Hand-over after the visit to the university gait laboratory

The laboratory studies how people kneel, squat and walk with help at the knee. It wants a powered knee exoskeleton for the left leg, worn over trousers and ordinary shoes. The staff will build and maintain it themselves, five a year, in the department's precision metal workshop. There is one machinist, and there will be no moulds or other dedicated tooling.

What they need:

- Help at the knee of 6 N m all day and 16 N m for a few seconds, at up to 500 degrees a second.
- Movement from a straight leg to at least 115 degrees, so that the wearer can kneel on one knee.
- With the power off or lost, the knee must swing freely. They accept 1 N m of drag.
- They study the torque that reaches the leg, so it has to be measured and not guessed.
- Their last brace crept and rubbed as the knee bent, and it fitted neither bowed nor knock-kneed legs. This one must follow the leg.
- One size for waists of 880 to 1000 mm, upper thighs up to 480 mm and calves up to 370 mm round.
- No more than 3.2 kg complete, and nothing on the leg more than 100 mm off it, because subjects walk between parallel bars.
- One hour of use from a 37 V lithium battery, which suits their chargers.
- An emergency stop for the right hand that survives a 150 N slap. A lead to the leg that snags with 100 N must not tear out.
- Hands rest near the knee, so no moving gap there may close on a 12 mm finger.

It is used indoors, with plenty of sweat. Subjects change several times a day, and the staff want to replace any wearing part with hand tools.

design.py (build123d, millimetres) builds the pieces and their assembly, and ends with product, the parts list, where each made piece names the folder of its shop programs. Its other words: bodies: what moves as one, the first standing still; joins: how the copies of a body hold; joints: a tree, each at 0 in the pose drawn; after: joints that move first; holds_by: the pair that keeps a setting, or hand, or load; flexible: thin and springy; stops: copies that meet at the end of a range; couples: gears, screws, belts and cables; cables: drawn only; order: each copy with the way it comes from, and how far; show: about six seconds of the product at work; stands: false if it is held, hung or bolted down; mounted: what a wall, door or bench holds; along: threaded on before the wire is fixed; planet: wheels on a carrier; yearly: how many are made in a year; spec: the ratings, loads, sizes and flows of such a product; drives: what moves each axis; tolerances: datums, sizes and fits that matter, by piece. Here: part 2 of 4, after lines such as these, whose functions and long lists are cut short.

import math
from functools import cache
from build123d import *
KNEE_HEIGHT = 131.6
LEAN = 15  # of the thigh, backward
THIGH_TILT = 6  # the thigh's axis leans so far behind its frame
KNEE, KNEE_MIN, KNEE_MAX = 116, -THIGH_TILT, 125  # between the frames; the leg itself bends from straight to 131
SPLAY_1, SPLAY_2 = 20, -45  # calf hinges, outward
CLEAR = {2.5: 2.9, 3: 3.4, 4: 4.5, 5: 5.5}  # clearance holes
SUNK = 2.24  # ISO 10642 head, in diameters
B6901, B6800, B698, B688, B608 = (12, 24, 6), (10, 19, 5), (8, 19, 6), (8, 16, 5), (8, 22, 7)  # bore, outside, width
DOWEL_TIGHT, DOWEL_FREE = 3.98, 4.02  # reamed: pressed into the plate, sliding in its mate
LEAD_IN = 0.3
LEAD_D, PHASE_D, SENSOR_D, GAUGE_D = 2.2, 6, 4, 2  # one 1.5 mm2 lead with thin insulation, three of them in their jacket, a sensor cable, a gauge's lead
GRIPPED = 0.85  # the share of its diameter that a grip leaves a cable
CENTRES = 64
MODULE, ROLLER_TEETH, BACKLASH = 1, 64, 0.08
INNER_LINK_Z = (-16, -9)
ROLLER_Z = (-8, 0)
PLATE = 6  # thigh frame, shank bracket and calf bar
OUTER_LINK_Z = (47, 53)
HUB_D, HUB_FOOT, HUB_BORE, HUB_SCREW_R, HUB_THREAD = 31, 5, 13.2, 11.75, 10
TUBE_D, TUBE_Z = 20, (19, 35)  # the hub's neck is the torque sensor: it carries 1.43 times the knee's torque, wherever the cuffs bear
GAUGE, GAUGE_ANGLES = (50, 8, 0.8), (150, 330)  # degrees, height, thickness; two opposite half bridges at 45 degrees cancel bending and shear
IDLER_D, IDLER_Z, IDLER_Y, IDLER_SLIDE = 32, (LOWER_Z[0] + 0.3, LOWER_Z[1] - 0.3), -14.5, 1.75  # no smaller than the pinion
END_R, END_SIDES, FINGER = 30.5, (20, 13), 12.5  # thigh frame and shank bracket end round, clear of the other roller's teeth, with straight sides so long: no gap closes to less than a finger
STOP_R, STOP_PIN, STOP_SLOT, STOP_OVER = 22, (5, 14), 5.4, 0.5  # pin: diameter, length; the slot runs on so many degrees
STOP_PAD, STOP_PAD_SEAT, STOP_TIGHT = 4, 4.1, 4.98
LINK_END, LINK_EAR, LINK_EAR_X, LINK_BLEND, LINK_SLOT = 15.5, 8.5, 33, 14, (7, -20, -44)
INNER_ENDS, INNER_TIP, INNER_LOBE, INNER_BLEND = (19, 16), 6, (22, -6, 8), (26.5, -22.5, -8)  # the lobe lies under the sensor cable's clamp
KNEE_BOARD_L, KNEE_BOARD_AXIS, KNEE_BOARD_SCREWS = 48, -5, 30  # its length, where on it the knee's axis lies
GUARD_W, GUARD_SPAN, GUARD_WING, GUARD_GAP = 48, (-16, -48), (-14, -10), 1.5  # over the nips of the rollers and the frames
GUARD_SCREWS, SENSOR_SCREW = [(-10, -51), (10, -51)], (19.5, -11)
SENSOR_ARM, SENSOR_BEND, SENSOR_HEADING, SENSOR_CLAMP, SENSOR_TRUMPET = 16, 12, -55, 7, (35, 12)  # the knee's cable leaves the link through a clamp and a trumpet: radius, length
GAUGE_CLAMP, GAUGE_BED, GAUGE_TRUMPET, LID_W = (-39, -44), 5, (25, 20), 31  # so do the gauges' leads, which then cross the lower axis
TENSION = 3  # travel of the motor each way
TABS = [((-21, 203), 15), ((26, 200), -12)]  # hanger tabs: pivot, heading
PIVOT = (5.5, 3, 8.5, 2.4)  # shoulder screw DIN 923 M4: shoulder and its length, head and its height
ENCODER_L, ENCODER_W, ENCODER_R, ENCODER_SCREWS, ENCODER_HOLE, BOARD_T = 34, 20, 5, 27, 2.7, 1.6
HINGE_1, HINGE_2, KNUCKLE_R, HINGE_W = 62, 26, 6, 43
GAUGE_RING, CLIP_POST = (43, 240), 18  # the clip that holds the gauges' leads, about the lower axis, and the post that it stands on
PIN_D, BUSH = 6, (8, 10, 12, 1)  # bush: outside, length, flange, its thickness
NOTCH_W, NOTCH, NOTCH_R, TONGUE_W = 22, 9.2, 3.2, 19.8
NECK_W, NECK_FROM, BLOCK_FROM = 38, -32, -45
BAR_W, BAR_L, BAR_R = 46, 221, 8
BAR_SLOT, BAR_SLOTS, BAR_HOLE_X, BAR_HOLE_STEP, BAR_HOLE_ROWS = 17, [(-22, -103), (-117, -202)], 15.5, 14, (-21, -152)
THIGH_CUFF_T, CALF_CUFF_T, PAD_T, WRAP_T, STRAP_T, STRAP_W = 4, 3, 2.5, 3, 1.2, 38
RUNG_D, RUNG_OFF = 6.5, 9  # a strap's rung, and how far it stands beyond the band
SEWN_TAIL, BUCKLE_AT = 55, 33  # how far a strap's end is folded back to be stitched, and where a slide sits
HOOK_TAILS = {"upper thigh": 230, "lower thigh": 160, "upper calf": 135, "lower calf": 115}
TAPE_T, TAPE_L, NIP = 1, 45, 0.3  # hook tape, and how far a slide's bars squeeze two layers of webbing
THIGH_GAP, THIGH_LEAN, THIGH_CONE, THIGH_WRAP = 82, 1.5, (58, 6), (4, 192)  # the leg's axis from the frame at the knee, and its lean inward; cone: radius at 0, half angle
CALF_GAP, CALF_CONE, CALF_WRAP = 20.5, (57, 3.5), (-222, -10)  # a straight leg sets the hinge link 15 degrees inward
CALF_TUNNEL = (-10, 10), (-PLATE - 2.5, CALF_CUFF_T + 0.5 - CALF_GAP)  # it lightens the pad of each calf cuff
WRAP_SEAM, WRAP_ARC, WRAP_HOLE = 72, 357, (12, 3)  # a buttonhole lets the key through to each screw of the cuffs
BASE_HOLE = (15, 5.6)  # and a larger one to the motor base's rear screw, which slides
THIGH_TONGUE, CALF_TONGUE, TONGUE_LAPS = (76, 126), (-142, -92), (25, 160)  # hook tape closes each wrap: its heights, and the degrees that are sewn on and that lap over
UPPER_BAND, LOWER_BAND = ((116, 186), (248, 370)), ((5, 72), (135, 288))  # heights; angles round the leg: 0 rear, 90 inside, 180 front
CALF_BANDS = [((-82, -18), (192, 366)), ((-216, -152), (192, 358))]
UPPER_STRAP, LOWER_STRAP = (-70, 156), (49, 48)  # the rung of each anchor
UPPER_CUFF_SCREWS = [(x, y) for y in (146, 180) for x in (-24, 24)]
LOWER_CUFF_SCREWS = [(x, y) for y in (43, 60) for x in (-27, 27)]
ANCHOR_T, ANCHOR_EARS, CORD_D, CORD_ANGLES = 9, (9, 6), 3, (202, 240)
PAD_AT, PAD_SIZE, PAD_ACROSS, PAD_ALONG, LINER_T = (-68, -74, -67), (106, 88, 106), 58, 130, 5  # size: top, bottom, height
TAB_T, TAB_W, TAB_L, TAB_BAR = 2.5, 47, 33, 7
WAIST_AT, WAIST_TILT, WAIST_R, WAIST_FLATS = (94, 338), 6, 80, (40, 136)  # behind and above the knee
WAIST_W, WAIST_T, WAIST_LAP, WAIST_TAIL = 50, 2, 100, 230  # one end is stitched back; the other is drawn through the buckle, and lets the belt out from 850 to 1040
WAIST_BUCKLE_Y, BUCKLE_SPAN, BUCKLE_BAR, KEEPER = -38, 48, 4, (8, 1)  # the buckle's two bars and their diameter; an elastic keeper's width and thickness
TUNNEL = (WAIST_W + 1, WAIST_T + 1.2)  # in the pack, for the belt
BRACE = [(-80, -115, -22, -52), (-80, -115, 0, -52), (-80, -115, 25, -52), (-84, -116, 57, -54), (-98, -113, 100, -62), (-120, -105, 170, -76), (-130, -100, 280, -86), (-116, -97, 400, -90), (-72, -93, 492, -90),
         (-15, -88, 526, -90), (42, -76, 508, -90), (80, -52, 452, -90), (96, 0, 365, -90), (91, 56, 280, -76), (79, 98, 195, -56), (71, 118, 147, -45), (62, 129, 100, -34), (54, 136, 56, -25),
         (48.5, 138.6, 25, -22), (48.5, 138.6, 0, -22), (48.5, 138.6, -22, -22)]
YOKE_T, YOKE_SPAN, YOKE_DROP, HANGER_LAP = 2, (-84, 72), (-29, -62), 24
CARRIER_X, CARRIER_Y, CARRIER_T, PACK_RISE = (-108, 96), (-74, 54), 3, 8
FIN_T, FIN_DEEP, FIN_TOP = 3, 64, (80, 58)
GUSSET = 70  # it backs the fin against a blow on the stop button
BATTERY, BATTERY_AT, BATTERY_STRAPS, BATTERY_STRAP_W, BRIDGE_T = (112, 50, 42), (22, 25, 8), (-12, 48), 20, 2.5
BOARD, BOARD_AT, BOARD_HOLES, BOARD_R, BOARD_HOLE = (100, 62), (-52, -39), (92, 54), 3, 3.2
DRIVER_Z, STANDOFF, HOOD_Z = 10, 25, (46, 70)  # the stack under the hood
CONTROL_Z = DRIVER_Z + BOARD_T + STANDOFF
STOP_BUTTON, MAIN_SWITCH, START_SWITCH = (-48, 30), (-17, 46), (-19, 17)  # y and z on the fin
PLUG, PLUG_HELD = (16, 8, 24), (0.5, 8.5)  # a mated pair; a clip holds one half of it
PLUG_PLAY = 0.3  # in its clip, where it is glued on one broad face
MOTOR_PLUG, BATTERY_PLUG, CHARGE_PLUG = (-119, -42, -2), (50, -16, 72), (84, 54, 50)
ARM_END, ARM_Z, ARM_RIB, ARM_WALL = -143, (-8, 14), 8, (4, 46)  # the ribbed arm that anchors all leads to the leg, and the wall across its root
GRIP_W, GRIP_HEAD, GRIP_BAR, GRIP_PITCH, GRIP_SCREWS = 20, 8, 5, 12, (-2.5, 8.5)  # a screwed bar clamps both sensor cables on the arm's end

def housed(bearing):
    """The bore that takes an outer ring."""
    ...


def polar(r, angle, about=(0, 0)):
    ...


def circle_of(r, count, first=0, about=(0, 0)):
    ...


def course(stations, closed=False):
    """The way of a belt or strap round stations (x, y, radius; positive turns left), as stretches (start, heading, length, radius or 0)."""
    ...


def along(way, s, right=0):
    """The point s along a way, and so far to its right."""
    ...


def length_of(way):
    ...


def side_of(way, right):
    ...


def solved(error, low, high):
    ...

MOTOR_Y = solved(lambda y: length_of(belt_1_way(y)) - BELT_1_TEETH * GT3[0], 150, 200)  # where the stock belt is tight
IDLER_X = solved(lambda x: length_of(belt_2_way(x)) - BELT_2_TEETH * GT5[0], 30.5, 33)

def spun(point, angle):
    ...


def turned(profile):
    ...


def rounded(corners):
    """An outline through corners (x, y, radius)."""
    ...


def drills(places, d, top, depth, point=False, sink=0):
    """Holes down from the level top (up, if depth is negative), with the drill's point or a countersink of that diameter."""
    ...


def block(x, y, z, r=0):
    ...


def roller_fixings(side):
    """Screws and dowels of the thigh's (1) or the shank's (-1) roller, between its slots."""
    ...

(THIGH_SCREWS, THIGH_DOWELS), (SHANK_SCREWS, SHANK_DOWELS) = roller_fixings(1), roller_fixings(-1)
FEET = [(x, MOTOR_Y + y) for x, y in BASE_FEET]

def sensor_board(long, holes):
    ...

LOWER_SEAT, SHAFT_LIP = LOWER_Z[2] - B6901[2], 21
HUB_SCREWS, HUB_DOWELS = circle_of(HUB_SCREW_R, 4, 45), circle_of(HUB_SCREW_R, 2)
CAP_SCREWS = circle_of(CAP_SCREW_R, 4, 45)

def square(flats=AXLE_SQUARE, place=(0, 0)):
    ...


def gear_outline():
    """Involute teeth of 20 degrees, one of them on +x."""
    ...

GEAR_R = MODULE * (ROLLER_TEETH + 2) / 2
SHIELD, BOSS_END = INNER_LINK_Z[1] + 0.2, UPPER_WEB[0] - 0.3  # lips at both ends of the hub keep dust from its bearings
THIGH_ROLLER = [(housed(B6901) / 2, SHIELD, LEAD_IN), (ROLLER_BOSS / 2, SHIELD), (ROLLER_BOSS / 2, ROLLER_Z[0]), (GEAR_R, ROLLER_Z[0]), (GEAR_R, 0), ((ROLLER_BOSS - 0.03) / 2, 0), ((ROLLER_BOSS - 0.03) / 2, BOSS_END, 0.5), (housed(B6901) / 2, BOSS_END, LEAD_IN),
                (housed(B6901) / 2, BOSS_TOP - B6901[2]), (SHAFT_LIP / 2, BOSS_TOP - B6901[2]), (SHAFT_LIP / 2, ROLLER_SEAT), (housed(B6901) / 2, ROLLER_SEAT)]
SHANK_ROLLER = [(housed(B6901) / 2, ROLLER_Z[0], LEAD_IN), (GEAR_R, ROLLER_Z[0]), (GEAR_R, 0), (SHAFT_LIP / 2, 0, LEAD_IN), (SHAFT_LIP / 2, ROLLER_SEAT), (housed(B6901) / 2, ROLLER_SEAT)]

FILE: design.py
HALF_TOOTH = 180 / ROLLER_TEETH  # the shank's roller shows a gap where the thigh's shows a tooth
STOP_TURNS = KNEE_MIN / 2, KNEE_MAX / 2  # the link's swing on a straight leg and at full bend
PAD_OFF = 2 * math.degrees(math.asin((STOP_PIN[0] + STOP_PAD) / 4 / STOP_R))  # from a pin to the pad that it touches


def stop_pads(side):
    """In the thigh's (1) or the shank's (-1) roller: two for the straight leg, two for the full bend."""
    return [place for turn, way in zip(STOP_TURNS, (-1, 1)) for place in circle_of(STOP_R, 2, 90 + side * (turn + way * PAD_OFF))]


def stop_slots(side, turn):
    with BuildSketch() as slots:
        for pin in (90, 270):
            with BuildLine(mode=Mode.PRIVATE) as middle:
                CenterArc((0, 0), STOP_R, pin + turn + side * (STOP_TURNS[0] - STOP_OVER), side * (STOP_TURNS[1] - STOP_TURNS[0] + 2 * STOP_OVER))
            SlotArc(middle.edge(), STOP_SLOT)
    return slots.sketch


def roller_holes(side, turn):
    """Screws, dowels and pads, turned against the teeth."""
    return [[spun(place, turn) for place in places] for places in (*roller_fixings(side), stop_pads(side))]


def roller(profile, side, turn):
    screws, dowels, pads = roller_holes(side, turn)
    with BuildPart() as gear:
        add(turned(profile))
        extrude(Pos(0, 0, SHIELD) * gear_outline(), BOSS_END - SHIELD, (0, 0, 1), mode=Mode.INTERSECT)
        add(drills(screws, CLEAR[4], ROLLER_Z[0], ROLLER_Z[0], sink=4 * SUNK) + drills(dowels, DOWEL_FREE, 0, -ROLLER_Z[0]) + drills(pads, STOP_PAD_SEAT, 0, -ROLLER_Z[0]), mode=Mode.SUBTRACT)
        extrude(stop_slots(side, turn), -ROLLER_Z[0], (0, 0, -1), mode=Mode.SUBTRACT)
    return gear.part


def make_thigh_roller():
    return roller(THIGH_ROLLER, 1, 0)


def make_shank_roller():
    return roller(SHANK_ROLLER, -1, -HALF_TOOTH)


def make_stop_pad():
    return turned([(0, 0), (STOP_PAD / 2, 0), (STOP_PAD / 2, -ROLLER_Z[0]), (0, -ROLLER_Z[0])])


AXES = [(0, 0), (0, -CENTRES)]
IDLERS = [(-IDLER_X, IDLER_Y), (IDLER_X, IDLER_Y)]
LINK_CAP_SCREWS = [(x, y + axis) for _, axis in AXES for x, y in CAP_SCREWS]
OUTER_LIP = 16
INNER_THREADS = [*circle_of(KNEE_BOARD_SCREWS / 2, 2, 90), *GUARD_SCREWS, SENSOR_SCREW]
STOP_PINS = [place for axis in AXES for place in circle_of(STOP_R, 2, 90, axis)]
EARS = [Location(Plane((x, y, sum(OUTER_LINK_Z) / 2), (0, 1, 0), (x, 0, 0))) for x, y in IDLERS]  # z runs from an idler's axis out through its ear


@cache
def outer_link_outline():
    ear, low = LINK_EAR_X, IDLER_Y - LINK_EAR - LINK_BLEND
    way = course([(0, 0, LINK_END), (-ear, IDLER_Y, LINK_EAR), (-LINK_END - LINK_BLEND - 2, low - 1, -LINK_BLEND), (0, -CENTRES, LINK_END), (LINK_END + LINK_BLEND + 2, low - 1, -LINK_BLEND), (ear, IDLER_Y, LINK_EAR)], True)
    return Face(Wire(side_of(way, 0)))


@cache
def outer_link_slots():
    wide, top, bottom = LINK_SLOT
    with BuildSketch() as slots:
        with Locations((0, (top + bottom) / 2)):
            SlotOverall(top - bottom, wide, rotation=90)
        with Locations([(side * round(2 * IDLER_X) / 2, IDLER_Y) for side in (-1, 1)]):
            SlotCenterToCenter(2 * IDLER_SLIDE, CLEAR[5])
    return slots.sketch


def make_outer_link():
    low, high = OUTER_LINK_Z
    with BuildPart() as link:
        extrude(Pos(0, 0, low) * outer_link_outline(), high - low, (0, 0, 1))
        extrude(Pos(0, 0, low) * outer_link_slots(), high - low, mode=Mode.SUBTRACT)
        add(drills(AXES[:1], housed(B6800), high, B6800[2], sink=B6800[1] + 2 * LEAD_IN) + drills(AXES[:1], OUTER_LIP, high, high - low), mode=Mode.SUBTRACT)
        extrude(Pos(0, 0, low) * square(place=AXES[1]), high - low, mode=Mode.SUBTRACT)
        add(drills(LINK_CAP_SCREWS, 2.5, high, high - low), mode=Mode.SUBTRACT)
        add([ear * drills([(0, 0)], 3, 0, -2 * LINK_EAR)[0] for ear in EARS], mode=Mode.SUBTRACT)
    return link.part


def inner_link_way():
    upper, lower = [(*axis, r) for axis, r in zip(AXES, INNER_ENDS)]
    return course([(*STOP_PINS[0], INNER_TIP), upper, lower, (*STOP_PINS[-1], INNER_TIP), lower, INNER_BLEND, INNER_LOBE], True)


@cache
def inner_link_outline():
    return Face(Wire(side_of(inner_link_way(), 0)))


def make_inner_link():
    low, high = INNER_LINK_Z
    with BuildPart() as link:
        extrude(Pos(0, 0, low) * inner_link_outline(), high - low, (0, 0, 1))
        extrude(Pos(0, 0, low) * square(place=AXES[1]), high - low, mode=Mode.SUBTRACT)
        add(drills(AXES[:1], housed(B6901), high, B6901[2], sink=B6901[1] + 2 * LEAD_IN) + drills(AXES[:1], SHAFT_LIP, high, high - low), mode=Mode.SUBTRACT)
        add(drills(STOP_PINS, STOP_TIGHT, high, high - low) + drills(INNER_THREADS, 2.5, high, high - low), mode=Mode.SUBTRACT)
    return link.part


KNEE_BOARD_HOLES = circle_of(KNEE_BOARD_SCREWS / 2, 2, about=(KNEE_BOARD_AXIS, 0))
GAUGE_PORT = 4  # the gauges' sockets lie so far to each side
KNEE_BOARD_Y = KNEE_BOARD_AXIS - KNEE_BOARD_L / 2, KNEE_BOARD_AXIS + KNEE_BOARD_L / 2
LINK_BACK, COVER_ROOF, ENCODER_SEAT = INNER_LINK_Z[0], 1.2, 1.6
BOARD_BACK = LINK_BACK - BOARD_T
PLUG_ROOM, GUARD_FLOOR = BOARD_BACK - 3.4, LINK_BACK - 4  # levels toward the leg
COVER_BACK, LID_BACK = PLUG_ROOM - COVER_ROOF, GUARD_FLOOR - GAUGE_D - 0.3 - COVER_ROOF
SENSOR_BENT = polar(SENSOR_BEND, 90 + SENSOR_HEADING, (ENCODER_W / 2 + 2, -SENSOR_BEND))
SENSOR_WAY = course([(0, 0, 0), (ENCODER_W / 2 + 2, -SENSOR_BEND, -SENSOR_BEND), (*polar(SENSOR_CLAMP, SENSOR_HEADING, SENSOR_BENT), 0)])
SENSOR_MOUTH = Pos(along(SENSOR_WAY, length_of(SENSOR_WAY))) * Rot(0, 0, SENSOR_HEADING)  # x runs out along the cable


def make_knee_board():
    return sensor_board(KNEE_BOARD_L, KNEE_BOARD_HOLES)


def trumpet(throat, r, long):
    """A mouth along x, whose flanks let a cable bend no tighter than r."""
    with BuildSketch() as mouth:
        Rectangle(long, throat + 2 * r, align=(Align.MIN, Align.CENTER))
        with GridLocations(0, throat + 2 * r, 1, 2):
            Circle(r, mode=Mode.SUBTRACT)
    return mouth.sketch


def make_encoder_cover():
    """It stands on the knee board. Its arm clamps the sensor cable on the inner link, and its tail the gauges' leads on the guard."""
    side, (bottom, top), (near, far), axes = ENCODER_W / 2, KNEE_BOARD_Y, GAUGE_CLAMP, INNER_THREADS[:2]
    with BuildPart() as cover:
        add([block((-side, side), (bottom, top), (BOARD_BACK, COVER_BACK), ENCODER_R), Pos(0, 0, (BOARD_BACK + COVER_BACK) / 2) * webbing(SENSOR_WAY, BOARD_BACK - COVER_BACK, SENSOR_ARM)])
        add(SENSOR_MOUTH * block((-SENSOR_CLAMP - 4, SENSOR_TRUMPET[1]), (-9.5, SENSOR_ARM / 2), (LINK_BACK, COVER_BACK), 1.5))
        add(block((-LID_W / 2, LID_W / 2), (far - GAUGE_TRUMPET[1], bottom + 8), (GUARD_FLOOR, LID_BACK), 3))
        add([block((0, side + 4), (-6.2, 6.2), (LINK_BACK, PLUG_ROOM), 1), block((1.2 - side, 3), (-11, 11), (BOARD_BACK, PLUG_ROOM), 1)], mode=Mode.SUBTRACT)  # room for the plug and the converter
        add(block((1.8 - side, side - 1.8), (near + 1, bottom + 10), (BOARD_BACK, PLUG_ROOM)), mode=Mode.SUBTRACT)  # and for the gauges' plugs
        add(block((-7, 7), (near, bottom + 2), (BOARD_BACK, LID_BACK + COVER_ROOF)), mode=Mode.SUBTRACT)
        add(Pos(0, 0, LINK_BACK) * webbing(SENSOR_WAY[:2], 2 * (LINK_BACK - PLUG_ROOM), SENSOR_D + 0.4), mode=Mode.SUBTRACT)
        add(SENSOR_MOUTH * block((-SENSOR_CLAMP - 1, 0), (-SENSOR_D / 2, SENSOR_D / 2), (LINK_BACK, LINK_BACK - GRIPPED * SENSOR_D)), mode=Mode.SUBTRACT)
        extrude(SENSOR_MOUTH * Pos(0, 0, PLUG_ROOM) * trumpet(SENSOR_D + 0.2, *SENSOR_TRUMPET), LINK_BACK - PLUG_ROOM, (0, 0, 1), mode=Mode.SUBTRACT)
        add(block((-GAUGE_BED / 2, GAUGE_BED / 2), GAUGE_CLAMP, (GUARD_FLOOR, GUARD_FLOOR - GRIPPED * GAUGE_D)), mode=Mode.SUBTRACT)
        extrude(Pos(0, far, GUARD_FLOOR) * Rot(0, 0, -90) * trumpet(GAUGE_BED + 0.2, *GAUGE_TRUMPET), GUARD_FLOOR - LID_BACK - COVER_ROOF, (0, 0, -1), mode=Mode.SUBTRACT)
        add(drills(INNER_THREADS, CLEAR[2.5], LINK_BACK, LINK_BACK - LID_BACK), mode=Mode.SUBTRACT)
        add(drills([*axes, SENSOR_SCREW], 5.2, BOARD_BACK - ENCODER_SEAT, 5) + drills(GUARD_SCREWS, 5.2, GUARD_FLOOR - ENCODER_SEAT, 5), mode=Mode.SUBTRACT)
    return cover.part


def make_nip_guard():
    """It straddles the inner link on the leg's side: a wedge fills each nip of the rollers and the frames, a wing covers it, and its back shields the axle's screw and carries the gauges' leads."""
    top, bottom, back, wedge_top = KNEE_BOARD_Y[0] - 0.5, -CENTRES - 3, INNER_ENDS[0] + 1.5, PLATE - 1
    with BuildPart() as guard:
        add(block((-GUARD_W / 2, GUARD_W / 2), GUARD_SPAN, GUARD_WING, 3))
        add(block((-back, back), (top, GUARD_SPAN[1]), (LINK_BACK, GUARD_WING[1])))
        with BuildSketch(Plane.XY.offset(GUARD_WING[1])):
            with Locations((0, -CENTRES / 2)):
                Rectangle(GUARD_W, CENTRES / 2)
            with Locations(AXES):
                Circle(GEAR_R + GUARD_GAP, mode=Mode.SUBTRACT)
        extrude(amount=wedge_top - GUARD_WING[1])
        extrude(Pos(0, 0, LINK_BACK) * Face(Wire(side_of(inner_link_way(), 0.3))), wedge_top - LINK_BACK, (0, 0, 1), mode=Mode.SUBTRACT)
        with BuildSketch(Plane.XZ.offset(-top)):
            with Locations((0, (LINK_BACK + GUARD_FLOOR) / 2)):
                Trapezoid(2 * back, LINK_BACK - GUARD_FLOOR, 55, rotation=180)
        extrude(amount=top - bottom)
        add(drills(AXES[1:], 16.5, LINK_BACK, LINK_BACK - GUARD_FLOOR) + drills(GUARD_SCREWS, CLEAR[2.5], LINK_BACK, LINK_BACK - GUARD_FLOOR), mode=Mode.SUBTRACT)
        add(block((-7, 7), (top, GAUGE_CLAMP[0] + 1), (BOARD_BACK, GUARD_FLOOR)), mode=Mode.SUBTRACT)  # room for the plugs
    return guard.part


# ---- Shank bracket, hinge link and calf bar
SHOULDER, CLIP_REACH = -HINGE_1 + NOTCH, 9  # a P-clip's ring lies so far from its screw
GAUGE_CLIP = polar(CLIP_REACH, GAUGE_RING[1] + 90, polar(*GAUGE_RING))


@cache
def bracket_outline():
    tongue, neck, tip = TONGUE_W / 2, NECK_W / 2, -HINGE_1 - KNUCKLE_R
    side = [(tongue, tip, 0), (tongue, SHOULDER, NOTCH_R), (neck, SHOULDER, 2), (neck, NECK_FROM, 6), (END_R, -END_SIDES[1], 6), (END_R, 0, 0)]
    with BuildSketch() as outline:
        add(rounded(side + [(-x, y, r) for x, y, r in side[::-1]]))
        Circle(END_R)
    return outline.sketch


def knuckle(y, z, way):
    """What rounds the end that lies toward way (1 or -1) about a hinge pin at y, z."""
    with BuildPart() as corners:
        with BuildSketch(Plane.YZ):
            with Locations((y + way * KNUCKLE_R, z)):
                Rectangle(2 * KNUCKLE_R, 3 * KNUCKLE_R)
            with Locations((y, z)):
                Circle(KNUCKLE_R, mode=Mode.SUBTRACT)
        extrude(amount=HINGE_W, both=True)
    return corners.part


def pin_hole(y, z, d):
    return Pos(0, y, z) * Rot(0, 90, 0) * Solid.make_cylinder(d / 2, 2 * HINGE_W, Plane.XY.offset(-HINGE_W))


def make_shank_bracket():
    with BuildPart() as bracket:
        extrude(bracket_outline(), 2 * KNUCKLE_R, (0, 0, 1))
        add(block((-50, 50), (BLOCK_FROM, 50), (PLATE, 2 * KNUCKLE_R)), mode=Mode.SUBTRACT)
        add([knuckle(-HINGE_1, KNUCKLE_R, -1), pin_hole(-HINGE_1, KNUCKLE_R, PIN_D)], mode=Mode.SUBTRACT)
        add(drills([(0, 0)], HUB_D, PLATE, PLATE - HUB_FOOT) + drills([(0, 0)], HUB_BORE, 0, -PLATE), mode=Mode.SUBTRACT)  # the pulley's pilot
        add(drills(HUB_SCREWS, CLEAR[4], 0, -PLATE, sink=4 * SUNK) + drills(HUB_DOWELS + SHANK_DOWELS, DOWEL_TIGHT, 0, -PLATE), mode=Mode.SUBTRACT)
        add(drills(SHANK_SCREWS, 4, 0, -PLATE) + drills([GAUGE_CLIP], 3, 0, -PLATE), mode=Mode.SUBTRACT)
    return bracket.part


@cache
def hinge_outline():
    side = [(NOTCH_W / 2, -NOTCH, NOTCH_R), (NOTCH_W / 2, KNUCKLE_R, 0), (HINGE_W / 2, KNUCKLE_R, 0)]
    side += [(x, -HINGE_2 - y, r) for x, y, r in side[::-1]]
    return rounded(side[::-1] + [(-x, y, r) for x, y, r in side])


def make_hinge_link():
    with BuildPart() as link:
        extrude(hinge_outline(), KNUCKLE_R, both=True)
        add([knuckle(0, 0, 1), knuckle(-HINGE_2, 0, -1)], mode=Mode.SUBTRACT)
        add([pin_hole(y, 0, BUSH[0]) for y in (0, -HINGE_2)], mode=Mode.SUBTRACT)
    return link.part


CLIP_D, CLIP_T, CLIP_GROOVE, CLIP_SLOT, PIN_HEAD = 11, 0.7, 5, 0.8, (9, 1.5)  # retaining washer DIN 6799 5
PIN_GRIP, PIN_R = HINGE_W + 0.3, (PIN_D - 0.02) / 2
HINGE_PIN = [(0, -PIN_HEAD[1]), (PIN_HEAD[0] / 2, -PIN_HEAD[1], 0.4), (PIN_HEAD[0] / 2, 0), (PIN_R, 0, 0.5), (PIN_R, PIN_GRIP), (CLIP_GROOVE / 2, PIN_GRIP), (CLIP_GROOVE / 2, PIN_GRIP + CLIP_SLOT),
             (PIN_R, PIN_GRIP + CLIP_SLOT), (PIN_R, PIN_GRIP + CLIP_SLOT + 1.2, 0.4), (0, PIN_GRIP + CLIP_SLOT + 1.2)]


def make_hinge_pin():
    return turned(HINGE_PIN)


def make_bush():
    outside, long, flange, thick = BUSH
    bore, seat = (PIN_D + 0.04) / 2, (outside + 0.05) / 2  # as sold: a running fit inside, oversize outside
    return turned([(bore, thick), (flange / 2, thick), (flange / 2, 0), (seat, 0), (seat, thick - long, 0.4), (bore, thick - long)])


def make_circlip():
    with BuildPart() as clip:
        with BuildSketch():
            Circle(CLIP_D / 2)
            Circle(CLIP_GROOVE / 2, mode=Mode.SUBTRACT)
            Rectangle(CLIP_D, 4.2, align=(Align.MIN, Align.CENTER), mode=Mode.SUBTRACT)
        extrude(amount=CLIP_T)
    return clip.part


BAR_HOLES = [(side * BAR_HOLE_X, first - k * BAR_HOLE_STEP) for first in BAR_HOLE_ROWS for k in range(5) for side in (-1, 1)]
CALF_SCREWS = [[(side * BAR_HOLE_X, first - k * BAR_HOLE_STEP) for k in (1, 3) for side in (-1, 1)] for first in BAR_HOLE_ROWS]
BAR_STEP = -NOTCH


@cache
def bar_outline():
    side = [(BAR_W / 2, -BAR_L, BAR_R), (BAR_W / 2, -NOTCH, BAR_R), (TONGUE_W / 2, -NOTCH, NOTCH_R), (TONGUE_W / 2, KNUCKLE_R, 0)]
    return rounded(side + [(-x, y, r) for x, y, r in side[::-1]])


@cache
def bar_slots():
    with BuildSketch() as slots:
        for top, bottom in BAR_SLOTS:
            with Locations((0, (top + bottom) / 2)):
                RectangleRounded(BAR_SLOT, top - bottom, 4.5)
    return slots.sketch


def make_calf_bar():
    with BuildPart() as bar:
        extrude(bar_outline(), KNUCKLE_R, both=True)
        add(block((-BAR_W, BAR_W), (-BAR_L - 1, BAR_STEP + NOTCH_R), (PLATE - KNUCKLE_R, KNUCKLE_R)), mode=Mode.SUBTRACT)
        extrude(bar_slots(), KNUCKLE_R, both=True, mode=Mode.SUBTRACT)
        add([knuckle(0, 0, 1), pin_hole(0, 0, PIN_D)], mode=Mode.SUBTRACT)
        add(drills(BAR_HOLES, 3, 0, PLATE), mode=Mode.SUBTRACT)  # M3: the cuffs can be moved by a hole
    return bar.part


def make_strain_gauge():
    """As it lies on the hub's neck."""
    arc, high, thick = GAUGE
    with BuildPart() as gauge:
        with BuildSketch(Plane.XZ.rotated((0, 0, -arc / 2))):
            with Locations((TUBE_D / 2, 0)):
                Rectangle(thick, high, align=(Align.MIN, Align.CENTER))
        revolve(axis=Axis.Z, revolution_arc=arc)
    return gauge.part


# ---- Cuffs, wraps and straps. A limb's own coordinates: z up its axis, x to the rear, y toward the other leg.
TILTED = Rot(0, 0, -THIGH_TILT)
THIGH_AXIS = TILTED * Pos(0, 0, -THIGH_GAP) * Rot(-THIGH_LEAN, 0, 0)  # y up the thigh, z outward
THIGH_LIMB = THIGH_AXIS * Rot(-90, 0, 0)
CALF_LIMB = Pos(0, 0, -CALF_GAP) * Rot(-CALF_CONE[1], 0, 0) * Pos(0, 0, -CALF_CONE[0]) * Rot(-90, 0, 0)
RUNG_R = (RUNG_D + STRAP_T) / 2  # of a strap's middle, round a rung


def girth(cone, z):
    return cone[0] + z * math.tan(math.radians(cone[1]))


def band(cone, heights, start, arc, thick):
    """Part of a conical shell, from the wrap's outside outward (inward, if thick is negative)."""
    ends = [(girth(cone, z), z) for z in heights]
    with BuildPart() as shell:
        with BuildSketch(Plane.XZ.rotated((0, 0, start))):
            Polygon(*ends, *[polar(thick, -cone[1], end) for end in ends[::-1]], align=None)
        revolve(axis=Axis.Z, revolution_arc=arc)
    return shell.part


def wrap_holes(limb, cone, screws, size=WRAP_HOLE):
    """The angle and height at which each screw's axis passes a wrap, and the size of its buttonhole."""
    spot = lambda xy, z: (limb.inverse() * Pos(*xy, z)).position
    outside = lambda p: math.hypot(p.X, p.Y) - girth(cone, p.Z) + WRAP_T / 2
    return [(round(math.degrees(math.atan2(p.Y, p.X))) % 360, round(p.Z), size) for xy in screws for p in [spot(xy, solved(lambda z: outside(spot(xy, z)), -60, 0))]]


THIGH_WRAP_HOLES = wrap_holes(THIGH_LIMB, THIGH_CONE, UPPER_CUFF_SCREWS + LOWER_CUFF_SCREWS) + wrap_holes(THIGH_LIMB, THIGH_CONE, FEET[1:2], BASE_HOLE)
CALF_WRAP_HOLES = wrap_holes(CALF_LIMB, CALF_CONE, CALF_SCREWS[0] + CALF_SCREWS[1])


def leg_wrap(cone, heights, holes):
    with BuildPart() as wrap:
        add(band(cone, heights, WRAP_SEAM, WRAP_ARC, -WRAP_T))
        for angle, z, size in holes:
            with BuildSketch(Plane(Rot(0, 0, angle) * Pos(girth(cone, z), 0, z) * Rot(0, 90 + cone[1], 0))):
                SlotOverall(*size)
        extrude(amount=2 * WRAP_T, both=True, mode=Mode.SUBTRACT)
    return wrap.part


def make_thigh_wrap():
    return leg_wrap(THIGH_CONE, THIGH_WRAP, THIGH_WRAP_HOLES)


def make_calf_wrap():
    return leg_wrap(CALF_CONE, CALF_WRAP, CALF_WRAP_HOLES)


def make_wrap_tongue(cone, heights):
    return band(cone, heights, WRAP_SEAM - TONGUE_LAPS[0], sum(TONGUE_LAPS), TAPE_T)


def strap_r(cone, z):
    return girth(cone, z + STRAP_W / 2) + STRAP_T / 2


def rung_at(cone, z, angle):
    """Where the rung stands that a strap takes beyond the end of a band."""
    return polar(strap_r(cone, z) + RUNG_R + 0.5, angle)


def strap_eye(cone, z, end, way):
    """Two cheeks and a rung on the end of a band that stops at that angle; way is 1 if the band lies before it, else -1."""
    turn = way * math.degrees(RUNG_OFF / girth(cone, z))
    rung = rung_at(cone, z, end + turn)
    with BuildPart() as eye:
        for side in (-1, 1):
            low = z + side * (STRAP_W / 2 + 3) - 2
            with BuildSketch(Plane.XY.offset(low)):
                with BuildLine(mode=Mode.PRIVATE) as arm:
                    Line(rung, polar(girth(cone, low) + RUNG_D / 2 + 1.3, end - turn))
                SlotArc(arm.edge(), RUNG_D + 1)
            extrude(amount=4)
        with Locations((*rung, z)):
            Cylinder(RUNG_D / 2, STRAP_W + 4)
    return eye.part


def eye_rung(cone, z, end, way):
    return rung_at(cone, z, end + way * math.degrees(RUNG_OFF / girth(cone, z)))


def cord_eyes(cone, thick, z, angles):
    return [(*polar(girth(cone, z) + thick + CORD_D / 2 + 0.6, a), z) for a in angles]


def cuff(limb, cone, thick, heights, angles, pad, face, screws, m, eyes, cords=(), lugs=()):
    """A band round the limb, on a pad (x, y) that lies against the frame's face and takes its screws from inside."""
    with BuildPart() as leg:
        with BuildSketch(Plane.XZ):
            Polygon((0, -250), (girth(cone, -250) + 1, -250), (girth(cone, 250) + 1, 250), (0, 250), align=None)
        revolve(axis=Axis.Z)
    with BuildPart() as shell:
        add(band(cone, heights, angles[0], angles[1] - angles[0], thick))
        fillet(shell.edges().filter_by(lambda edge: edge.length < thick + 0.1), 5)
        for z, end, way in eyes:
            add(strap_eye(cone, z, end, way))
        for x, y, z in cords:
            with Locations((x, y, z)):
                Cylinder(CORD_D / 2 + 2, 5)
                Cylinder(CORD_D / 2 + 0.3, 5, mode=Mode.SUBTRACT)
    with BuildPart() as part:
        add(block(*pad, (face - 40, face), 4))
        add(limb * leg.part, mode=Mode.SUBTRACT)
        add([limb * shell.part, *lugs])
        add(drills(screws, CLEAR[m], face, CUFF_SEAT) + drills(screws, 2 * m + 0.4, face - CUFF_SEAT, 30), mode=Mode.SUBTRACT)
    return part.part


CUFF_SEAT = 4


def anchor_face(y):
    """How far an anchor's outer face lies from the thigh's axis; its lower end touches the frame."""
    return THIGH_GAP + (y - STRAP_W / 2 - 1 - max(ANCHOR_EARS)) * math.tan(math.radians(THIGH_LEAN))


def anchor(x, y, ear):
    """A plate beside the frame with two ears and a rung at x, y for the strap."""
    way, reach, face = math.copysign(1, x), STRAP_W / 2 + 1, anchor_face(y)
    with BuildPart() as lug:
        add(block((x - way * 17, x + way * 4), (y - reach - ear, y + reach + ear), (face - ANCHOR_T, face), 3.5))
        add(block((x - way * 7, x + way * 9), (y - reach, y + reach), (face - ANCHOR_T, face)), mode=Mode.SUBTRACT)
        with Locations((x, y, face - ANCHOR_T / 2)):
            Cylinder(RUNG_D / 2, 2 * reach + 2, rotation=(90, 0, 0))
    return THIGH_AXIS * lug.part


UPPER_EYE, LOWER_EYE = (UPPER_STRAP[1], UPPER_BAND[1][1], 1), (LOWER_STRAP[1], LOWER_BAND[1][0], -1)
CALF_EYES = [[(sum(heights) / 2, angles[0], -1), (sum(heights) / 2, angles[1], 1)] for heights, angles in CALF_BANDS]
THIGH_CORDS = cord_eyes(THIGH_CONE, THIGH_CUFF_T, LOWER_BAND[0][0] + 3, (152, 222))
CALF_CORDS = cord_eyes(CALF_CONE, CALF_CUFF_T, CALF_BANDS[0][0][1] - 3, CORD_ANGLES)


def make_upper_thigh_cuff():
    with BuildPart() as part:
        add(cuff(THIGH_LIMB, THIGH_CONE, THIGH_CUFF_T, *UPPER_BAND, ((-30, 30), (120, 185)), 0, UPPER_CUFF_SCREWS, 4, [UPPER_EYE], lugs=[anchor(*UPPER_STRAP, ANCHOR_EARS[0]), block((-42, -26), (136, 185), (-ANCHOR_T, 0))]))
        add(block((FEET[2][0] - 5.2, FEET[2][0] + 5.2), (FEET[2][1] - 8.5, FEET[2][1] + 8.5), (-ANCHOR_T, 0), 5), mode=Mode.SUBTRACT)  # clears a screw of the motor's base
        with BuildSketch():  # the key reaches the opposite screw through the band
            with Locations(FEET[1]):
                SlotCenterToCenter(2 * TENSION, 5, rotation=90)
        extrude(amount=-THIGH_GAP / 2, mode=Mode.SUBTRACT)
    return part.part


def make_lower_thigh_cuff():
    with BuildPart() as part:
        add(cuff(THIGH_LIMB, THIGH_CONE, THIGH_CUFF_T, *LOWER_BAND, ((-33, 33), (36, 67)), 0, LOWER_CUFF_SCREWS, 4, [LOWER_EYE], THIGH_CORDS, [anchor(*LOWER_STRAP, ANCHOR_EARS[1]), block((30, 42), (38, 64), (-ANCHOR_T, 0))]))
        add(block((-24, 32), (-10, 34), (-45, 0), 8), mode=Mode.SUBTRACT)  # clears the inner link and its encoder
        add(Rot(0, 0, STOP_TURNS[1]) * block((0, GUARD_W / 2 + FINGER), GUARD_SPAN, (GUARD_WING[0], PLATE)), mode=Mode.SUBTRACT)  # and leaves a finger room beside the guard at full bend
    return part.part


def calf_cuff(k, cords=()):
    (low, high), angles = CALF_BANDS[k]
    with BuildPart() as part:
        add(cuff(CALF_LIMB, CALF_CONE, CALF_CUFF_T, (low, high), angles, ((-21, 21), (low + 1, high - 1)), -PLATE, CALF_SCREWS[k], 3, CALF_EYES[k], cords))
        add(block(CALF_TUNNEL[0], (low, high), CALF_TUNNEL[1]), mode=Mode.SUBTRACT)
    return part.part


def make_upper_calf_cuff():
    return calf_cuff(0, CALF_CORDS)


def make_lower_calf_cuff():
    return calf_cuff(1)

def strap_way(first, r, last, tail, buckled=False):
    """Round the limb at radius r, from a loop that is stitched round one rung to under another; that end is folded back, and its hook tape grips the strap's loop face."""
    stations, sewn, hooked = [(*first, -RUNG_R), (0, 0, r), (*last, -RUNG_R)], STRAP_T + 0.1, STRAP_T + TAPE_T
    taut = course(stations)
    hooked += sewn * (tail + SEWN_TAIL > length_of(taut))  # a tail that reaches the stitched end rides over it
    back = lambda s, right: along(taut, length_of(taut) - s, right)
    slide = [(*back(BUCKLE_AT - 17, sewn + RUNG_D), RUNG_D), (*back(BUCKLE_AT + 14, sewn + 20), 20)] * buckled
    return course([(*along(taut, SEWN_TAIL, sewn + 0.1), 0), *[(0, 0, -r - sewn)] * (SEWN_TAIL > taut[0][2]), *stations, *slide, (0, 0, -r - hooked), (*back(tail, hooked + 0.1), 0)])


def anchor_rung(x, y):
    return x, ANCHOR_T / 2 - anchor_face(y)


STRAP_WAYS = {"upper thigh": strap_way(eye_rung(THIGH_CONE, *UPPER_EYE), strap_r(THIGH_CONE, UPPER_STRAP[1]), anchor_rung(*UPPER_STRAP), HOOK_TAILS["upper thigh"], True),
              "lower thigh": strap_way(anchor_rung(*LOWER_STRAP), strap_r(THIGH_CONE, LOWER_STRAP[1]), eye_rung(THIGH_CONE, *LOWER_EYE), HOOK_TAILS["lower thigh"]),
              **{name: strap_way(eye_rung(CALF_CONE, *rear), strap_r(CALF_CONE, rear[0]), eye_rung(CALF_CONE, *front), HOOK_TAILS[name]) for name, (front, rear) in zip(("upper calf", "lower calf"), CALF_EYES)}}


def webbing(way, width, thick=STRAP_T):
    left, right = side_of(way, -thick / 2), side_of(way, thick / 2)
    ends = [Edge.make_line(along(way, s, -thick / 2), along(way, s, thick / 2)) for s in (0, length_of(way))]
    with BuildPart() as strap:
        extrude(Face(Wire(left + right + ends)), width / 2, both=True)
    return strap.part


def make_upper_thigh_strap():
    return webbing(STRAP_WAYS["upper thigh"], STRAP_W)


def make_lower_thigh_strap():
    return webbing(STRAP_WAYS["lower thigh"], STRAP_W)


def make_upper_calf_strap():
    return webbing(STRAP_WAYS["upper calf"], STRAP_W)


def make_lower_calf_strap():
    return webbing(STRAP_WAYS["lower calf"], STRAP_W)


def make_hook_tape(strap):
    """Under the last bend of a strap's end."""
    start, heading, long, r = STRAP_WAYS[strap][-2]
    inward, skipped = (STRAP_T + TAPE_T) / 2, max(long - TAPE_L, 0)
    return webbing([(along([(start, heading, long, r)], skipped, inward), heading + skipped / r, long - skipped, r + inward)], STRAP_W, TAPE_T)


def buckle(width, grip, long, bar):
    """A three-bar slide: the strap runs along x, under the outer bars and over the middle one."""
    with BuildPart() as slide:
        add(Rot(90, 0, 0) * block((-long / 2, long / 2), (-width / 2 - 3.5, width / 2 + 3.5), (-grip / 2 - 1.6, grip / 2 + 2.2), 3))
        Box(2 * long, 20, width + 1, mode=Mode.SUBTRACT)
        with Locations([(side * (long - bar) / 2, -grip / 2 - 1.1) for side in (-1, 1)]):
            Box(bar, 2.2, width + 2)
        with Locations((0, grip / 2 + 0.8)):
            Box(bar, 1.6, width + 2)
    return slide.part


def make_strap_buckle():
    return buckle(STRAP_W, 2 * STRAP_T - NIP, 22, 3.5)


BUCKLE_CHEEK, HOOK_AT = (WAIST_W / 2 + 0.4, WAIST_W / 2 + 4), -6


def buckle_frame(span, bars):
    """Two cheeks and the round bars between them; x runs along the belt, y out from the wearer."""
    with BuildPart() as frame:
        for side in (-1, 1):
            with BuildSketch(Plane.XY.offset(side * BUCKLE_CHEEK[0])):
                with Locations((sum(span) / 2, 0)):
                    SlotOverall(span[1] - span[0], BUCKLE_BAR + 2)
            extrude(amount=side * (BUCKLE_CHEEK[1] - BUCKLE_CHEEK[0]))
        with Locations([(x, 0) for x in bars]):
            Cylinder(BUCKLE_BAR / 2, WAIST_W + 4)
    return frame.part


def make_buckle_eye():
    return buckle_frame((-BUCKLE_SPAN / 2 - 3, HOOK_AT + 3), (-BUCKLE_SPAN / 2, HOOK_AT))


def make_buckle_hook():
    """It hooks over the eye; under load its sliding bar nips the belt against the flat one."""
    bar, curl = BUCKLE_SPAN / 2, BUCKLE_BAR / 2 + 1.1
    with BuildPart() as hook:
        add(buckle_frame((6, bar + 11), [bar]))
        add([block((7, 13), (1, 3), (-BUCKLE_CHEEK[0] - 1, BUCKLE_CHEEK[0] + 1)), block((bar + 5.5, bar + 9), (2.6, 4.6), (-BUCKLE_CHEEK[1], BUCKLE_CHEEK[1]))])
        add(webbing(course([(10, 2, 0), (HOOK_AT, 0, curl), (HOOK_AT + 6, -curl, 0)]), WAIST_W, 2))
    return hook.part


def make_keeper():
    (wide, thick), layers = KEEPER, 2 * WAIST_T + 0.1
    with BuildPart() as keeper:
        with BuildSketch(Plane.YZ):
            RectangleRounded(layers + 2 * thick, WAIST_W + 2 * thick, thick)
            Rectangle(layers, WAIST_W, mode=Mode.SUBTRACT)
        extrude(amount=wide / 2, both=True)
    return keeper.part


def brace_places(side):
    """The stations of the left (1) or right (-1) brace, with z along it and x across; the right one passes over the left on the back."""
    points = [Vector(x + 3 * (side < 0 and x > 85), side * y, z) for x, y, z, _ in BRACE]
    places = []
    for k, (point, (*_, heading)) in enumerate(zip(points, BRACE)):
        ahead = Vector(0, 0, 1 if k < len(BRACE) / 2 else -1) if point.Z <= WAIST_W / 2 else ((points[k + 1] - point).normalized() + (point - points[k - 1]).normalized()).normalized()
        across = Vector(polar(1, side * heading))
        places.append(Plane(point, across - ahead * across.dot(ahead), ahead))
    return places


def make_brace(side):
    """Its four edges run through the corners of the stations."""
    places = brace_places(side)
    run = [sum((a.origin - b.origin).length for a, b in zip(places[:k], places[1:])) for k in range(len(places))]
    rails = [Edge.make_spline([place.from_local_coords((x * STRAP_W / 2, y * STRAP_T / 2)) for place in places], parameters=run) for x, y in ((-1, -1), (1, -1), (1, 1), (-1, 1))]
    sides = [Face.make_surface_from_curves(a, b) for a, b in zip(rails, rails[1:] + rails[:1])]
    with BuildPart() as brace:
        add(Solid(Shell(sides + [Face.make_rect(STRAP_W, STRAP_T, place) for place in (places[0], places[-1])])))
    return brace.part


def pad_outline(inset):
    top, bottom, high = [size / 2 - inset for size in PAD_SIZE]
    return rounded([(bottom - 3, -high, 24 - inset), (top + 3, high, 30 - inset), (-top - 3, high, 30 - inset), (3 - bottom, -high, 24 - inset)])


def pad_shell(depth, thick, outline):
    """Curved both ways over the kneecap; its crown is at the origin and faces +z."""
    spine = Axis((0, 0, -PAD_ALONG), (1, 0, 0))
    outer, inner = [[polar(PAD_ACROSS - below, a, (0, -PAD_ACROSS)) for a in range(15, 166, 15)] for below in (depth, depth + thick)]
    with BuildPart() as shell:
        with BuildSketch(Plane(Pos(spine.position) * Rot(-40, 0, 0) * Pos(0, 0, PAD_ALONG) * Rot(90, 0, 0))):
            with BuildLine():
                Spline(outer)
                Line(outer[-1], inner[-1])
                Spline(inner)
                Line(inner[0], outer[0])
            make_face()
        revolve(axis=spine, revolution_arc=80)
        extrude(Pos(0, 0, 5) * outline, PAD_ACROSS, (0, 0, -1), mode=Mode.INTERSECT)
    return shell.part


PAD_CORDS = [(side * x, y) for x, y in ((40, 34), (32, -42)) for side in (-1, 1)]


def make_knee_pad():
    with BuildSketch() as outline:
        add(pad_outline(0))
        with Locations((0, 43), (0, -43)):
            SlotOverall(36, 3.5, mode=Mode.SUBTRACT)
        with Locations(PAD_CORDS):
            Circle(CORD_D / 2 + 0.3, mode=Mode.SUBTRACT)
        with GridLocations(26, 28, 2, 2):  # air holes
            Circle(1.2, mode=Mode.SUBTRACT)
    return pad_shell(0, PAD_T, outline.sketch)


def make_knee_liner():
    return pad_shell(PAD_T, LINER_T, pad_outline(15))


@cache
def tab_outline():
    top = TAB_L - 3
    with BuildSketch() as tab:
        add(Face(Wire(side_of(course([(0, 0, 8), (TAB_W / 2 - 3, top - TAB_BAR - 1, 3), (TAB_W / 2 - 3, top, 3), (3 - TAB_W / 2, top, 3), (3 - TAB_W / 2, top - TAB_BAR - 1, 3)], True), 0))))
        Circle((PIVOT[0] + 0.3) / 2, mode=Mode.SUBTRACT)
        with Locations((0, TAB_L - TAB_BAR - 2)):
            RectangleRounded(STRAP_W + 2, 4, 1, mode=Mode.SUBTRACT)
    return tab.sketch


def make_hanger_tab():
    with BuildPart() as tab:
        extrude(tab_outline(), TAB_T, (0, 0, 1))
    return tab.part


# ---- Where the links stand
THIGH = Pos(0, 0, KNEE_HEIGHT) * Rot(90, 0, 0) * Rot(0, 0, -LEAN)
MOTOR = THIGH * Pos(0, MOTOR_Y, 0)
LINK = THIGH * Rot(0, 0, KNEE / 2)
SHANK = LINK * Pos(0, -CENTRES, 0) * Rot(0, 0, KNEE / 2)
HINGE = SHANK * Pos(0, -HINGE_1, KNUCKLE_R) * Rot(-SPLAY_1, 0, 0)
CALF = HINGE * Pos(0, -HINGE_2, 0) * Rot(-SPLAY_2, 0, 0)
PAD = LINK * Pos(PAD_AT) * Rot(0, -90, 0)
TAB_PLACES = [THIGH * Pos(*pivot, -TAB_T) * Rot(0, 0, heading) for pivot, heading in TABS]

# ---- Waist belt, hip yoke and hangers
HANGER_R = math.hypot(TAB_BAR, TAB_T) / 2 + STRAP_T / 2
HANGER_FACE = TAB_T / 2 + HANGER_R + STRAP_T / 2  # from the frames' inner face to the yoke
WAIST_HALF = (WAIST_R + WAIST_FLATS[0] / 2, WAIST_R + WAIST_FLATS[1] / 2)
WAIST = Pos(WAIST_AT[0], HANGER_FACE - WAIST_T / 2 + WAIST_HALF[1], KNEE_HEIGHT + WAIST_AT[1]) * Rot(0, WAIST_TILT, 0)
YOKE = WAIST * Pos(0, -WAIST_HALF[1] + WAIST_T / 2 + YOKE_T, 0) * Rot(90, 0, 0)
PACK = WAIST * Location(Plane((WAIST_HALF[0] + WAIST_T / 2, 0, PACK_RISE), (0, 1, 0), (1, 0, 0)))
WAIST_HAIRPIN = (BUCKLE_BAR + WAIST_T) / 2  # of the belt's middle, round a bar of the buckle
WAIST_BUCKLE = WAIST * Pos(-WAIST_HALF[0] - WAIST_HAIRPIN, WAIST_BUCKLE_Y, 0) * Rot(0, 0, 90)


def waist_way():
    """From the stitched end round one bar of the buckle, round the hips, and round the other bar to the end of the tail."""
    (x, y), lies = [flat / 2 for flat in WAIST_FLATS], WAIST_T + 0.1
    sewn, drawn = [(-WAIST_HALF[0] - WAIST_HAIRPIN, WAIST_BUCKLE_Y + side * BUCKLE_SPAN / 2, -WAIST_HAIRPIN) for side in (-1, 1)]
    stations = [sewn, (-x, -y, WAIST_R), (x, -y, WAIST_R), (x, y, WAIST_R), (-x, y, WAIST_R), drawn]
    taut = course(stations)
    back = lambda s, right: along(taut, length_of(taut) - s, right)
    return course([(*along(taut, WAIST_LAP, lies + 0.1), 0), (-x, -y, -WAIST_R - lies), *stations, (*back(22, lies + 20), 20), (-x, y, -WAIST_R - lies), (*back(WAIST_TAIL, lies), 0)])


def lapped(half, r, thick, middle, lap):
    """The way round a rounded rectangle, from its -x side back onto itself."""
    x, y, out = half[0] - r, half[1] - r, thick + 0.1
    return course([(-half[0], middle + lap / 2, 0), (-x, -y, r), (x, -y, r), (x, y, r), (-x - out, y, r), (-half[0] - out, middle - lap / 2, 0)])


def hanger_way(k):
    """From its loose end, which reaches up to the belt, through the slide, round a tab's bar and straight up onto the yoke."""
    bar = TAB_PLACES[k] * Pos(0, TAB_L - TAB_BAR / 2, 0)
    start, ahead = [(YOKE.inverse() * bar * Pos(0, y, 0)).position for y in (0, 1)]
    long = round((YOKE_DROP[1] + HANGER_LAP - start.Y) / (ahead.Y - start.Y))
    tail = STRAP_T + 0.1 - HANGER_R
    return course([(long + 6, tail, 0), (BUCKLE_AT - 17, tail + RUNG_D, -RUNG_D), (0, 0, HANGER_R), (long, -HANGER_R, 0)])


WAIST_WAY = waist_way()
HANGER_WAYS = [hanger_way(k) for k in range(2)]
HANGERS = [tab * Pos(0, TAB_L - TAB_BAR / 2, TAB_T / 2) * Location(Plane((0, 0, 0), (0, 1, 0), (1, 0, 0))) for tab in TAB_PLACES]
BATTERY_WAY = lapped(((BATTERY[2] + BRIDGE_T + STRAP_T) / 2, BATTERY[1] / 2 + STRAP_T / 2), 4 + STRAP_T / 2, STRAP_T, 0, 40)


def make_waist_belt():
    return webbing(WAIST_WAY, WAIST_W, WAIST_T)


def make_front_hanger():
    return webbing(HANGER_WAYS[0], STRAP_W)


def make_rear_hanger():
    return webbing(HANGER_WAYS[1], STRAP_W)


@cache
def yoke_outline():
    (front, rear), (top, bottom), neck = YOKE_SPAN, YOKE_DROP, WAIST_FLATS[0] / 2 - 1
    return rounded([(front, bottom, 5), (rear, bottom, 5), (rear, top, 8), (neck, top, 3), (neck, WAIST_W / 2 - 2, 3), (-neck, WAIST_W / 2 - 2, 3), (-neck, top, 3), (front, top, 8)])


def make_hip_yoke():
    with BuildPart() as yoke:
        extrude(yoke_outline(), YOKE_T, (0, 0, 1))
    return yoke.part


# ---- Pack
BOARD_CORNERS = [(sx * BOARD_HOLES[0] / 2, sy * BOARD_HOLES[1] / 2) for sx in (-1, 1) for sy in (-1, 1)]
BOARD_POSTS = [(BOARD_AT[0] + x, BOARD_AT[1] + y) for x, y in BOARD_CORNERS]
FIN = PACK * Location(Plane((CARRIER_X[1], 0, 0), (0, 0, -1), (1, 0, 0)))
PLUGS = [Location(Plane(middle, (0, 1, 0), axis)) for middle, axis in ((BATTERY_PLUG, (-1, 0, 0)), (CHARGE_PLUG, (0, 0, 1)))]
PLUGS.insert(0, Location(Plane(MOTOR_PLUG, (1, 0, 0), (0, -1, 0))))  # the motor's hangs beside the pack, and pulls out downward
ARM_Y = [MOTOR_PLUG[1] + y for y in PLUG_HELD]
GRIP = Location(Plane((ARM_END, sum(ARM_Y) / 2, 0), (0, 0, 1), (-1, 0, 0)))  # on the arm's end: x along the sensor cables, z out of it
GRIP_HOLES, GRIP_WAYS = [(x, 0) for x in GRIP_SCREWS], (GRIP_PITCH / 2, -GRIP_PITCH / 2)
SWITCH_CUT, INSERT, HOOD_SEAT = (19.4, 13), (4, 6), 4


def cable_grooves():
    """Both sensor cables' beds in the clamp, with flared mouths."""
    r, (low, high) = GRIPPED * SENSOR_D / 2, ARM_Z
    one = turned([(0, low), (r + 1.2, low), (r + 0.4, low + 1.5), (r, low + 4), (r, high - 4), (r + 0.4, high - 1.5), (r + 1.2, high), (0, high)])
    return [Pos(0, y) * Rot(0, 90, 0) * one for y in GRIP_WAYS]


def make_clamp_bar():
    with BuildPart() as bar:
        add(block(ARM_Z, (-GRIP_W / 2, GRIP_W / 2), (0, GRIP_BAR)))
        fillet(bar.edges().filter_by(Axis.X).group_by(Axis.Z)[-1], 2)
        add(cable_grooves() + drills(GRIP_HOLES, CLEAR[3], 0, -GRIP_BAR), mode=Mode.SUBTRACT)
    return bar.part


def make_pack_carrier():
    (left, right), (low, high), (x, y, z), (long, tall, deep) = CARRIER_X, CARRIER_Y, BATTERY_AT, BATTERY
    with BuildPart() as carrier:
        extrude(rounded([(left, low, 10), (right, low, 0), (right, high, 0), (left + 50, high, 12), (left, high - 24, 12)]), CARRIER_T, (0, 0, 1))
        with BuildSketch(Plane.YZ.offset(right - FIN_T)):  # the fin at the far end carries the switches
            add(rounded([(low, 0, 0), (FIN_TOP[0], 0, 5), (FIN_TOP[1], FIN_DEEP, 8), (low, FIN_DEEP, 8)]))
            with Locations((FIN_TOP[0] - 16, 13)):
                Circle(3, mode=Mode.SUBTRACT)
            with Locations(STOP_BUTTON, START_SWITCH):
                Circle(8.1, mode=Mode.SUBTRACT)
            with Locations(MAIN_SWITCH):
                Rectangle(*SWITCH_CUT[::-1], mode=Mode.SUBTRACT)
        extrude(amount=FIN_T)
        with BuildSketch(Plane.XZ.offset(-low)):
            Polygon((right - GUSSET, 0), (right, 0), (right, FIN_DEEP - 8), align=None)
        extrude(amount=-CARRIER_T)
        for at in (8 - WAIST_FLATS[1] / 2, WAIST_FLATS[1] / 2 - 8):  # tunnels for the waist belt
            add(block((at - 8, at + 8), (-PACK_RISE - TUNNEL[0] / 2 - 4, TUNNEL[0] / 2 + 4 - PACK_RISE), (-TUNNEL[1] - 2.6, 0), 2))
            add(block((at - 9, at + 9), (-PACK_RISE - TUNNEL[0] / 2, TUNNEL[0] / 2 - PACK_RISE), (-TUNNEL[1], 0)), mode=Mode.SUBTRACT)
        add(block((x - long / 2 - 3, right), (y - tall / 2 - 4, y - tall / 2), (0, z + deep)))  # the battery's shelf
        for end in (x - long / 2 - 3, x + long / 2 + 0.4):
            add(block((end, end + 2.6), (y - tall / 2 - 1, y + tall / 2 - 10), (0, z + 12)))
        for start, end in ((x - long / 2 - 1, BATTERY_STRAPS[0] - 14), (x - 10, x + 2), (BATTERY_STRAPS[1] + 14, x + long / 2 + 1)):
            add(block((start, end), (y - tall / 2 - 1, y + tall / 2 - 6), (0, z)))  # and its seat
        for at in BATTERY_STRAPS:  # a bridge behind the battery holds each strap
            add(block((at - 15, at + 15), (y - 8, y + 8), (0, z)))
            add(block((at - 11, at + 11), (y - 9, y + 9), (CARRIER_T, z - BRIDGE_T)), mode=Mode.SUBTRACT)
            add(block((at - 11, at + 11), (y - tall / 2 - 1.6, y - tall / 2), (CARRIER_T, z + deep)), mode=Mode.SUBTRACT)
        with BuildSketch():
            with Locations(BOARD_POSTS):
                Circle(3.7)
        extrude(amount=DRIVER_Z)
        add(drills(BOARD_POSTS, INSERT[0], DRIVER_Z, INSERT[1] + 1.5), mode=Mode.SUBTRACT)
        near, far = PLUG_HELD
        root, tunnel = left + ARM_WALL[0], 16 - WAIST_FLATS[1] / 2
        with BuildSketch(Plane.XZ.offset(-ARM_Y[1])):  # the arm for the leads to the leg runs on as a rib to the belt's first tunnel
            add(rounded([(ARM_END, ARM_Z[0], 0), (root, ARM_Z[0], 0), (tunnel, -TUNNEL[1] - 2.6, 0), (tunnel, CARRIER_T, 0), (tunnel - 16, ARM_RIB, 0), (root, ARM_RIB, 1.5), (root, ARM_Z[1], 0), (ARM_END, ARM_Z[1], 0)]))
        extrude(amount=ARM_Y[1] - ARM_Y[0])
        add(block((left, root), [(sum(ARM_Y) + side * ARM_WALL[1]) / 2 for side in (-1, 1)], (0, ARM_Z[1])))
        add(GRIP * block(ARM_Z, (-GRIP_W / 2, GRIP_W / 2), (-GRIP_HEAD, 0)))
        add([GRIP * cut for cut in cable_grooves() + drills(GRIP_HOLES, INSERT[0], 0, INSERT[1] + 1.5)], mode=Mode.SUBTRACT)
        add(block((BATTERY_PLUG[0] - far, BATTERY_PLUG[0] - near), (BATTERY_PLUG[1] + 8, y - tall / 2 - 2), (z + deep - 10, BATTERY_PLUG[2] + 5)))  # an arm and a clip for each plug
        add(block((CHARGE_PLUG[0] + 4, right - 1), (CHARGE_PLUG[1] - 9, CHARGE_PLUG[1] + 2), (CHARGE_PLUG[2] + near, CHARGE_PLUG[2] + far)))
        wide, bed, roof = (PLUG[0] + PLUG_PLAY) / 2, -PLUG[1] / 2, PLUG[1] / 2 + PLUG_PLAY
        for clip, half in zip(PLUGS, (-1, 1, 1)):
            add(clip * block((-wide - 2, wide + 2), (bed - 1.8, roof + 1.8), (half * near, half * far), 1.5))
            add(clip * block((-wide, wide), (bed, roof), (-PLUG[2] / 2, PLUG[2] / 2)), mode=Mode.SUBTRACT)
    return carrier.part


def make_plug():
    wide, thick, long = PLUG
    with BuildPart() as plug:
        with BuildSketch():
            Rectangle(wide, thick)
            chamfer(vertices().group_by(Axis.X)[0], 2.5)
        extrude(amount=long / 2, both=True)
        with Locations([(0, side * thick / 2, z) for side in (-1, 1) for z in (-10, -8, -6, 6, 8, 10)]):
            Box(9, 0.8, 1, mode=Mode.SUBTRACT)  # grips
    return plug.part


def make_battery():
    long, tall, deep = BATTERY
    with BuildPart() as battery:
        Box(long, tall, deep)
        fillet(battery.edges().filter_by(Axis.X), 4)
    return battery.part


def make_battery_strap():
    return webbing(BATTERY_WAY, BATTERY_STRAP_W)


def circuit_board():
    with BuildPart() as board:
        add(block((-BOARD[0] / 2, BOARD[0] / 2), (-BOARD[1] / 2, BOARD[1] / 2), (0, BOARD_T), BOARD_R))
        add(drills(BOARD_CORNERS, BOARD_HOLE, 0, -BOARD_T), mode=Mode.SUBTRACT)
    return board.part


def make_driver_board():
    return circuit_board()


def make_control_board():
    return circuit_board()


def make_board_hood():
    """It stands on four legs on the control board."""
    (low, top), foot, (x, y) = HOOD_Z, CONTROL_Z + BOARD_T, [size / 2 + 2 for size in BOARD]
    with BuildPart() as hood:
        add(block((-x, x), (-y, y), (low, top), 6))
        chamfer(hood.edges().group_by(Axis.Z)[-1], 3)
        add(block((2 - x, x - 2), (2 - y, y - 2), (low, top - 4), 4), mode=Mode.SUBTRACT)
        add(block((5 - x, x - 5), (5 - y, y - 5), (low, top - 2), 3), mode=Mode.SUBTRACT)
        add(drills(BOARD_CORNERS, 7, foot, foot - low) + drills(BOARD_CORNERS, 9.4, foot + 2.5, foot + 2.5 - top + 3.5))
        add(drills(BOARD_CORNERS, CLEAR[3], foot, -HOOD_SEAT) + drills(BOARD_CORNERS, 6.2, foot + HOOD_SEAT, -40), mode=Mode.SUBTRACT)
    return hood.part


def make_standoff(long):
    with BuildPart() as standoff:
        with BuildSketch():
            RegularPolygon(2.75, 6, major_radius=False)
        extrude(amount=long)
        add(drills([(0, 0)], 3, 0, 6))
        add(drills([(0, 0)], 3, long, 8), mode=Mode.SUBTRACT)
    return standoff.part


def make_stop_body():
    """Emergency stop for a 16 mm panel hole."""
    with BuildPart() as body:
        add(turned([(0, 1), (6.7, 1), (6.7, 5), (10, 5, 1), (10, 0), (8, 0), (8, -9.5), (0, -9.5)]))
    return body.part


def make_stop_head():
    with BuildPart() as head:
        add(drills([(0, 0)], 30, 27, 14))
        fillet(head.edges().group_by(Axis.Z)[-1], 7)
        add(drills([(0, 0)], 13.2, 13, 8.8))
    return head.part


def make_stop_nut():
    with BuildPart() as nut:
        with BuildSketch(Plane.XY.offset(-2)):
            Circle(10)
            with PolarLocations(10, 12):
                Circle(1, mode=Mode.SUBTRACT)
            Circle(8, mode=Mode.SUBTRACT)
        extrude(amount=-4)
    return nut.part


def make_stop_contacts():
    with BuildPart() as contacts:
        add([block((-10, 10), (-10, 10), (-15.5, -9.5), 2), block((-8.6, 8.6), (-8.9, 8.9), (-28, -15.5))])
        with Locations((0, 0, -31)):
            with GridLocations(0, 13, 1, 2):
                Box(2.8, 0.5, 6)  # solder tabs
    return contacts.part


# Lit push button for a 16 mm panel hole, as sold
START_BARREL = 16  # barrel thread, major diameter
START_HEAD = 18  # head diameter
START_HEAD_H = 2  # head height
START_BUTTON = 12  # button diameter
START_RAISE = 0.3  # how far the button stands above the head
START_TRAVEL = 2.5  # button travel
START_THREAD_L = 15  # threaded length behind the panel's front
START_DEPTH = 26  # depth behind the panel's front, without the tabs
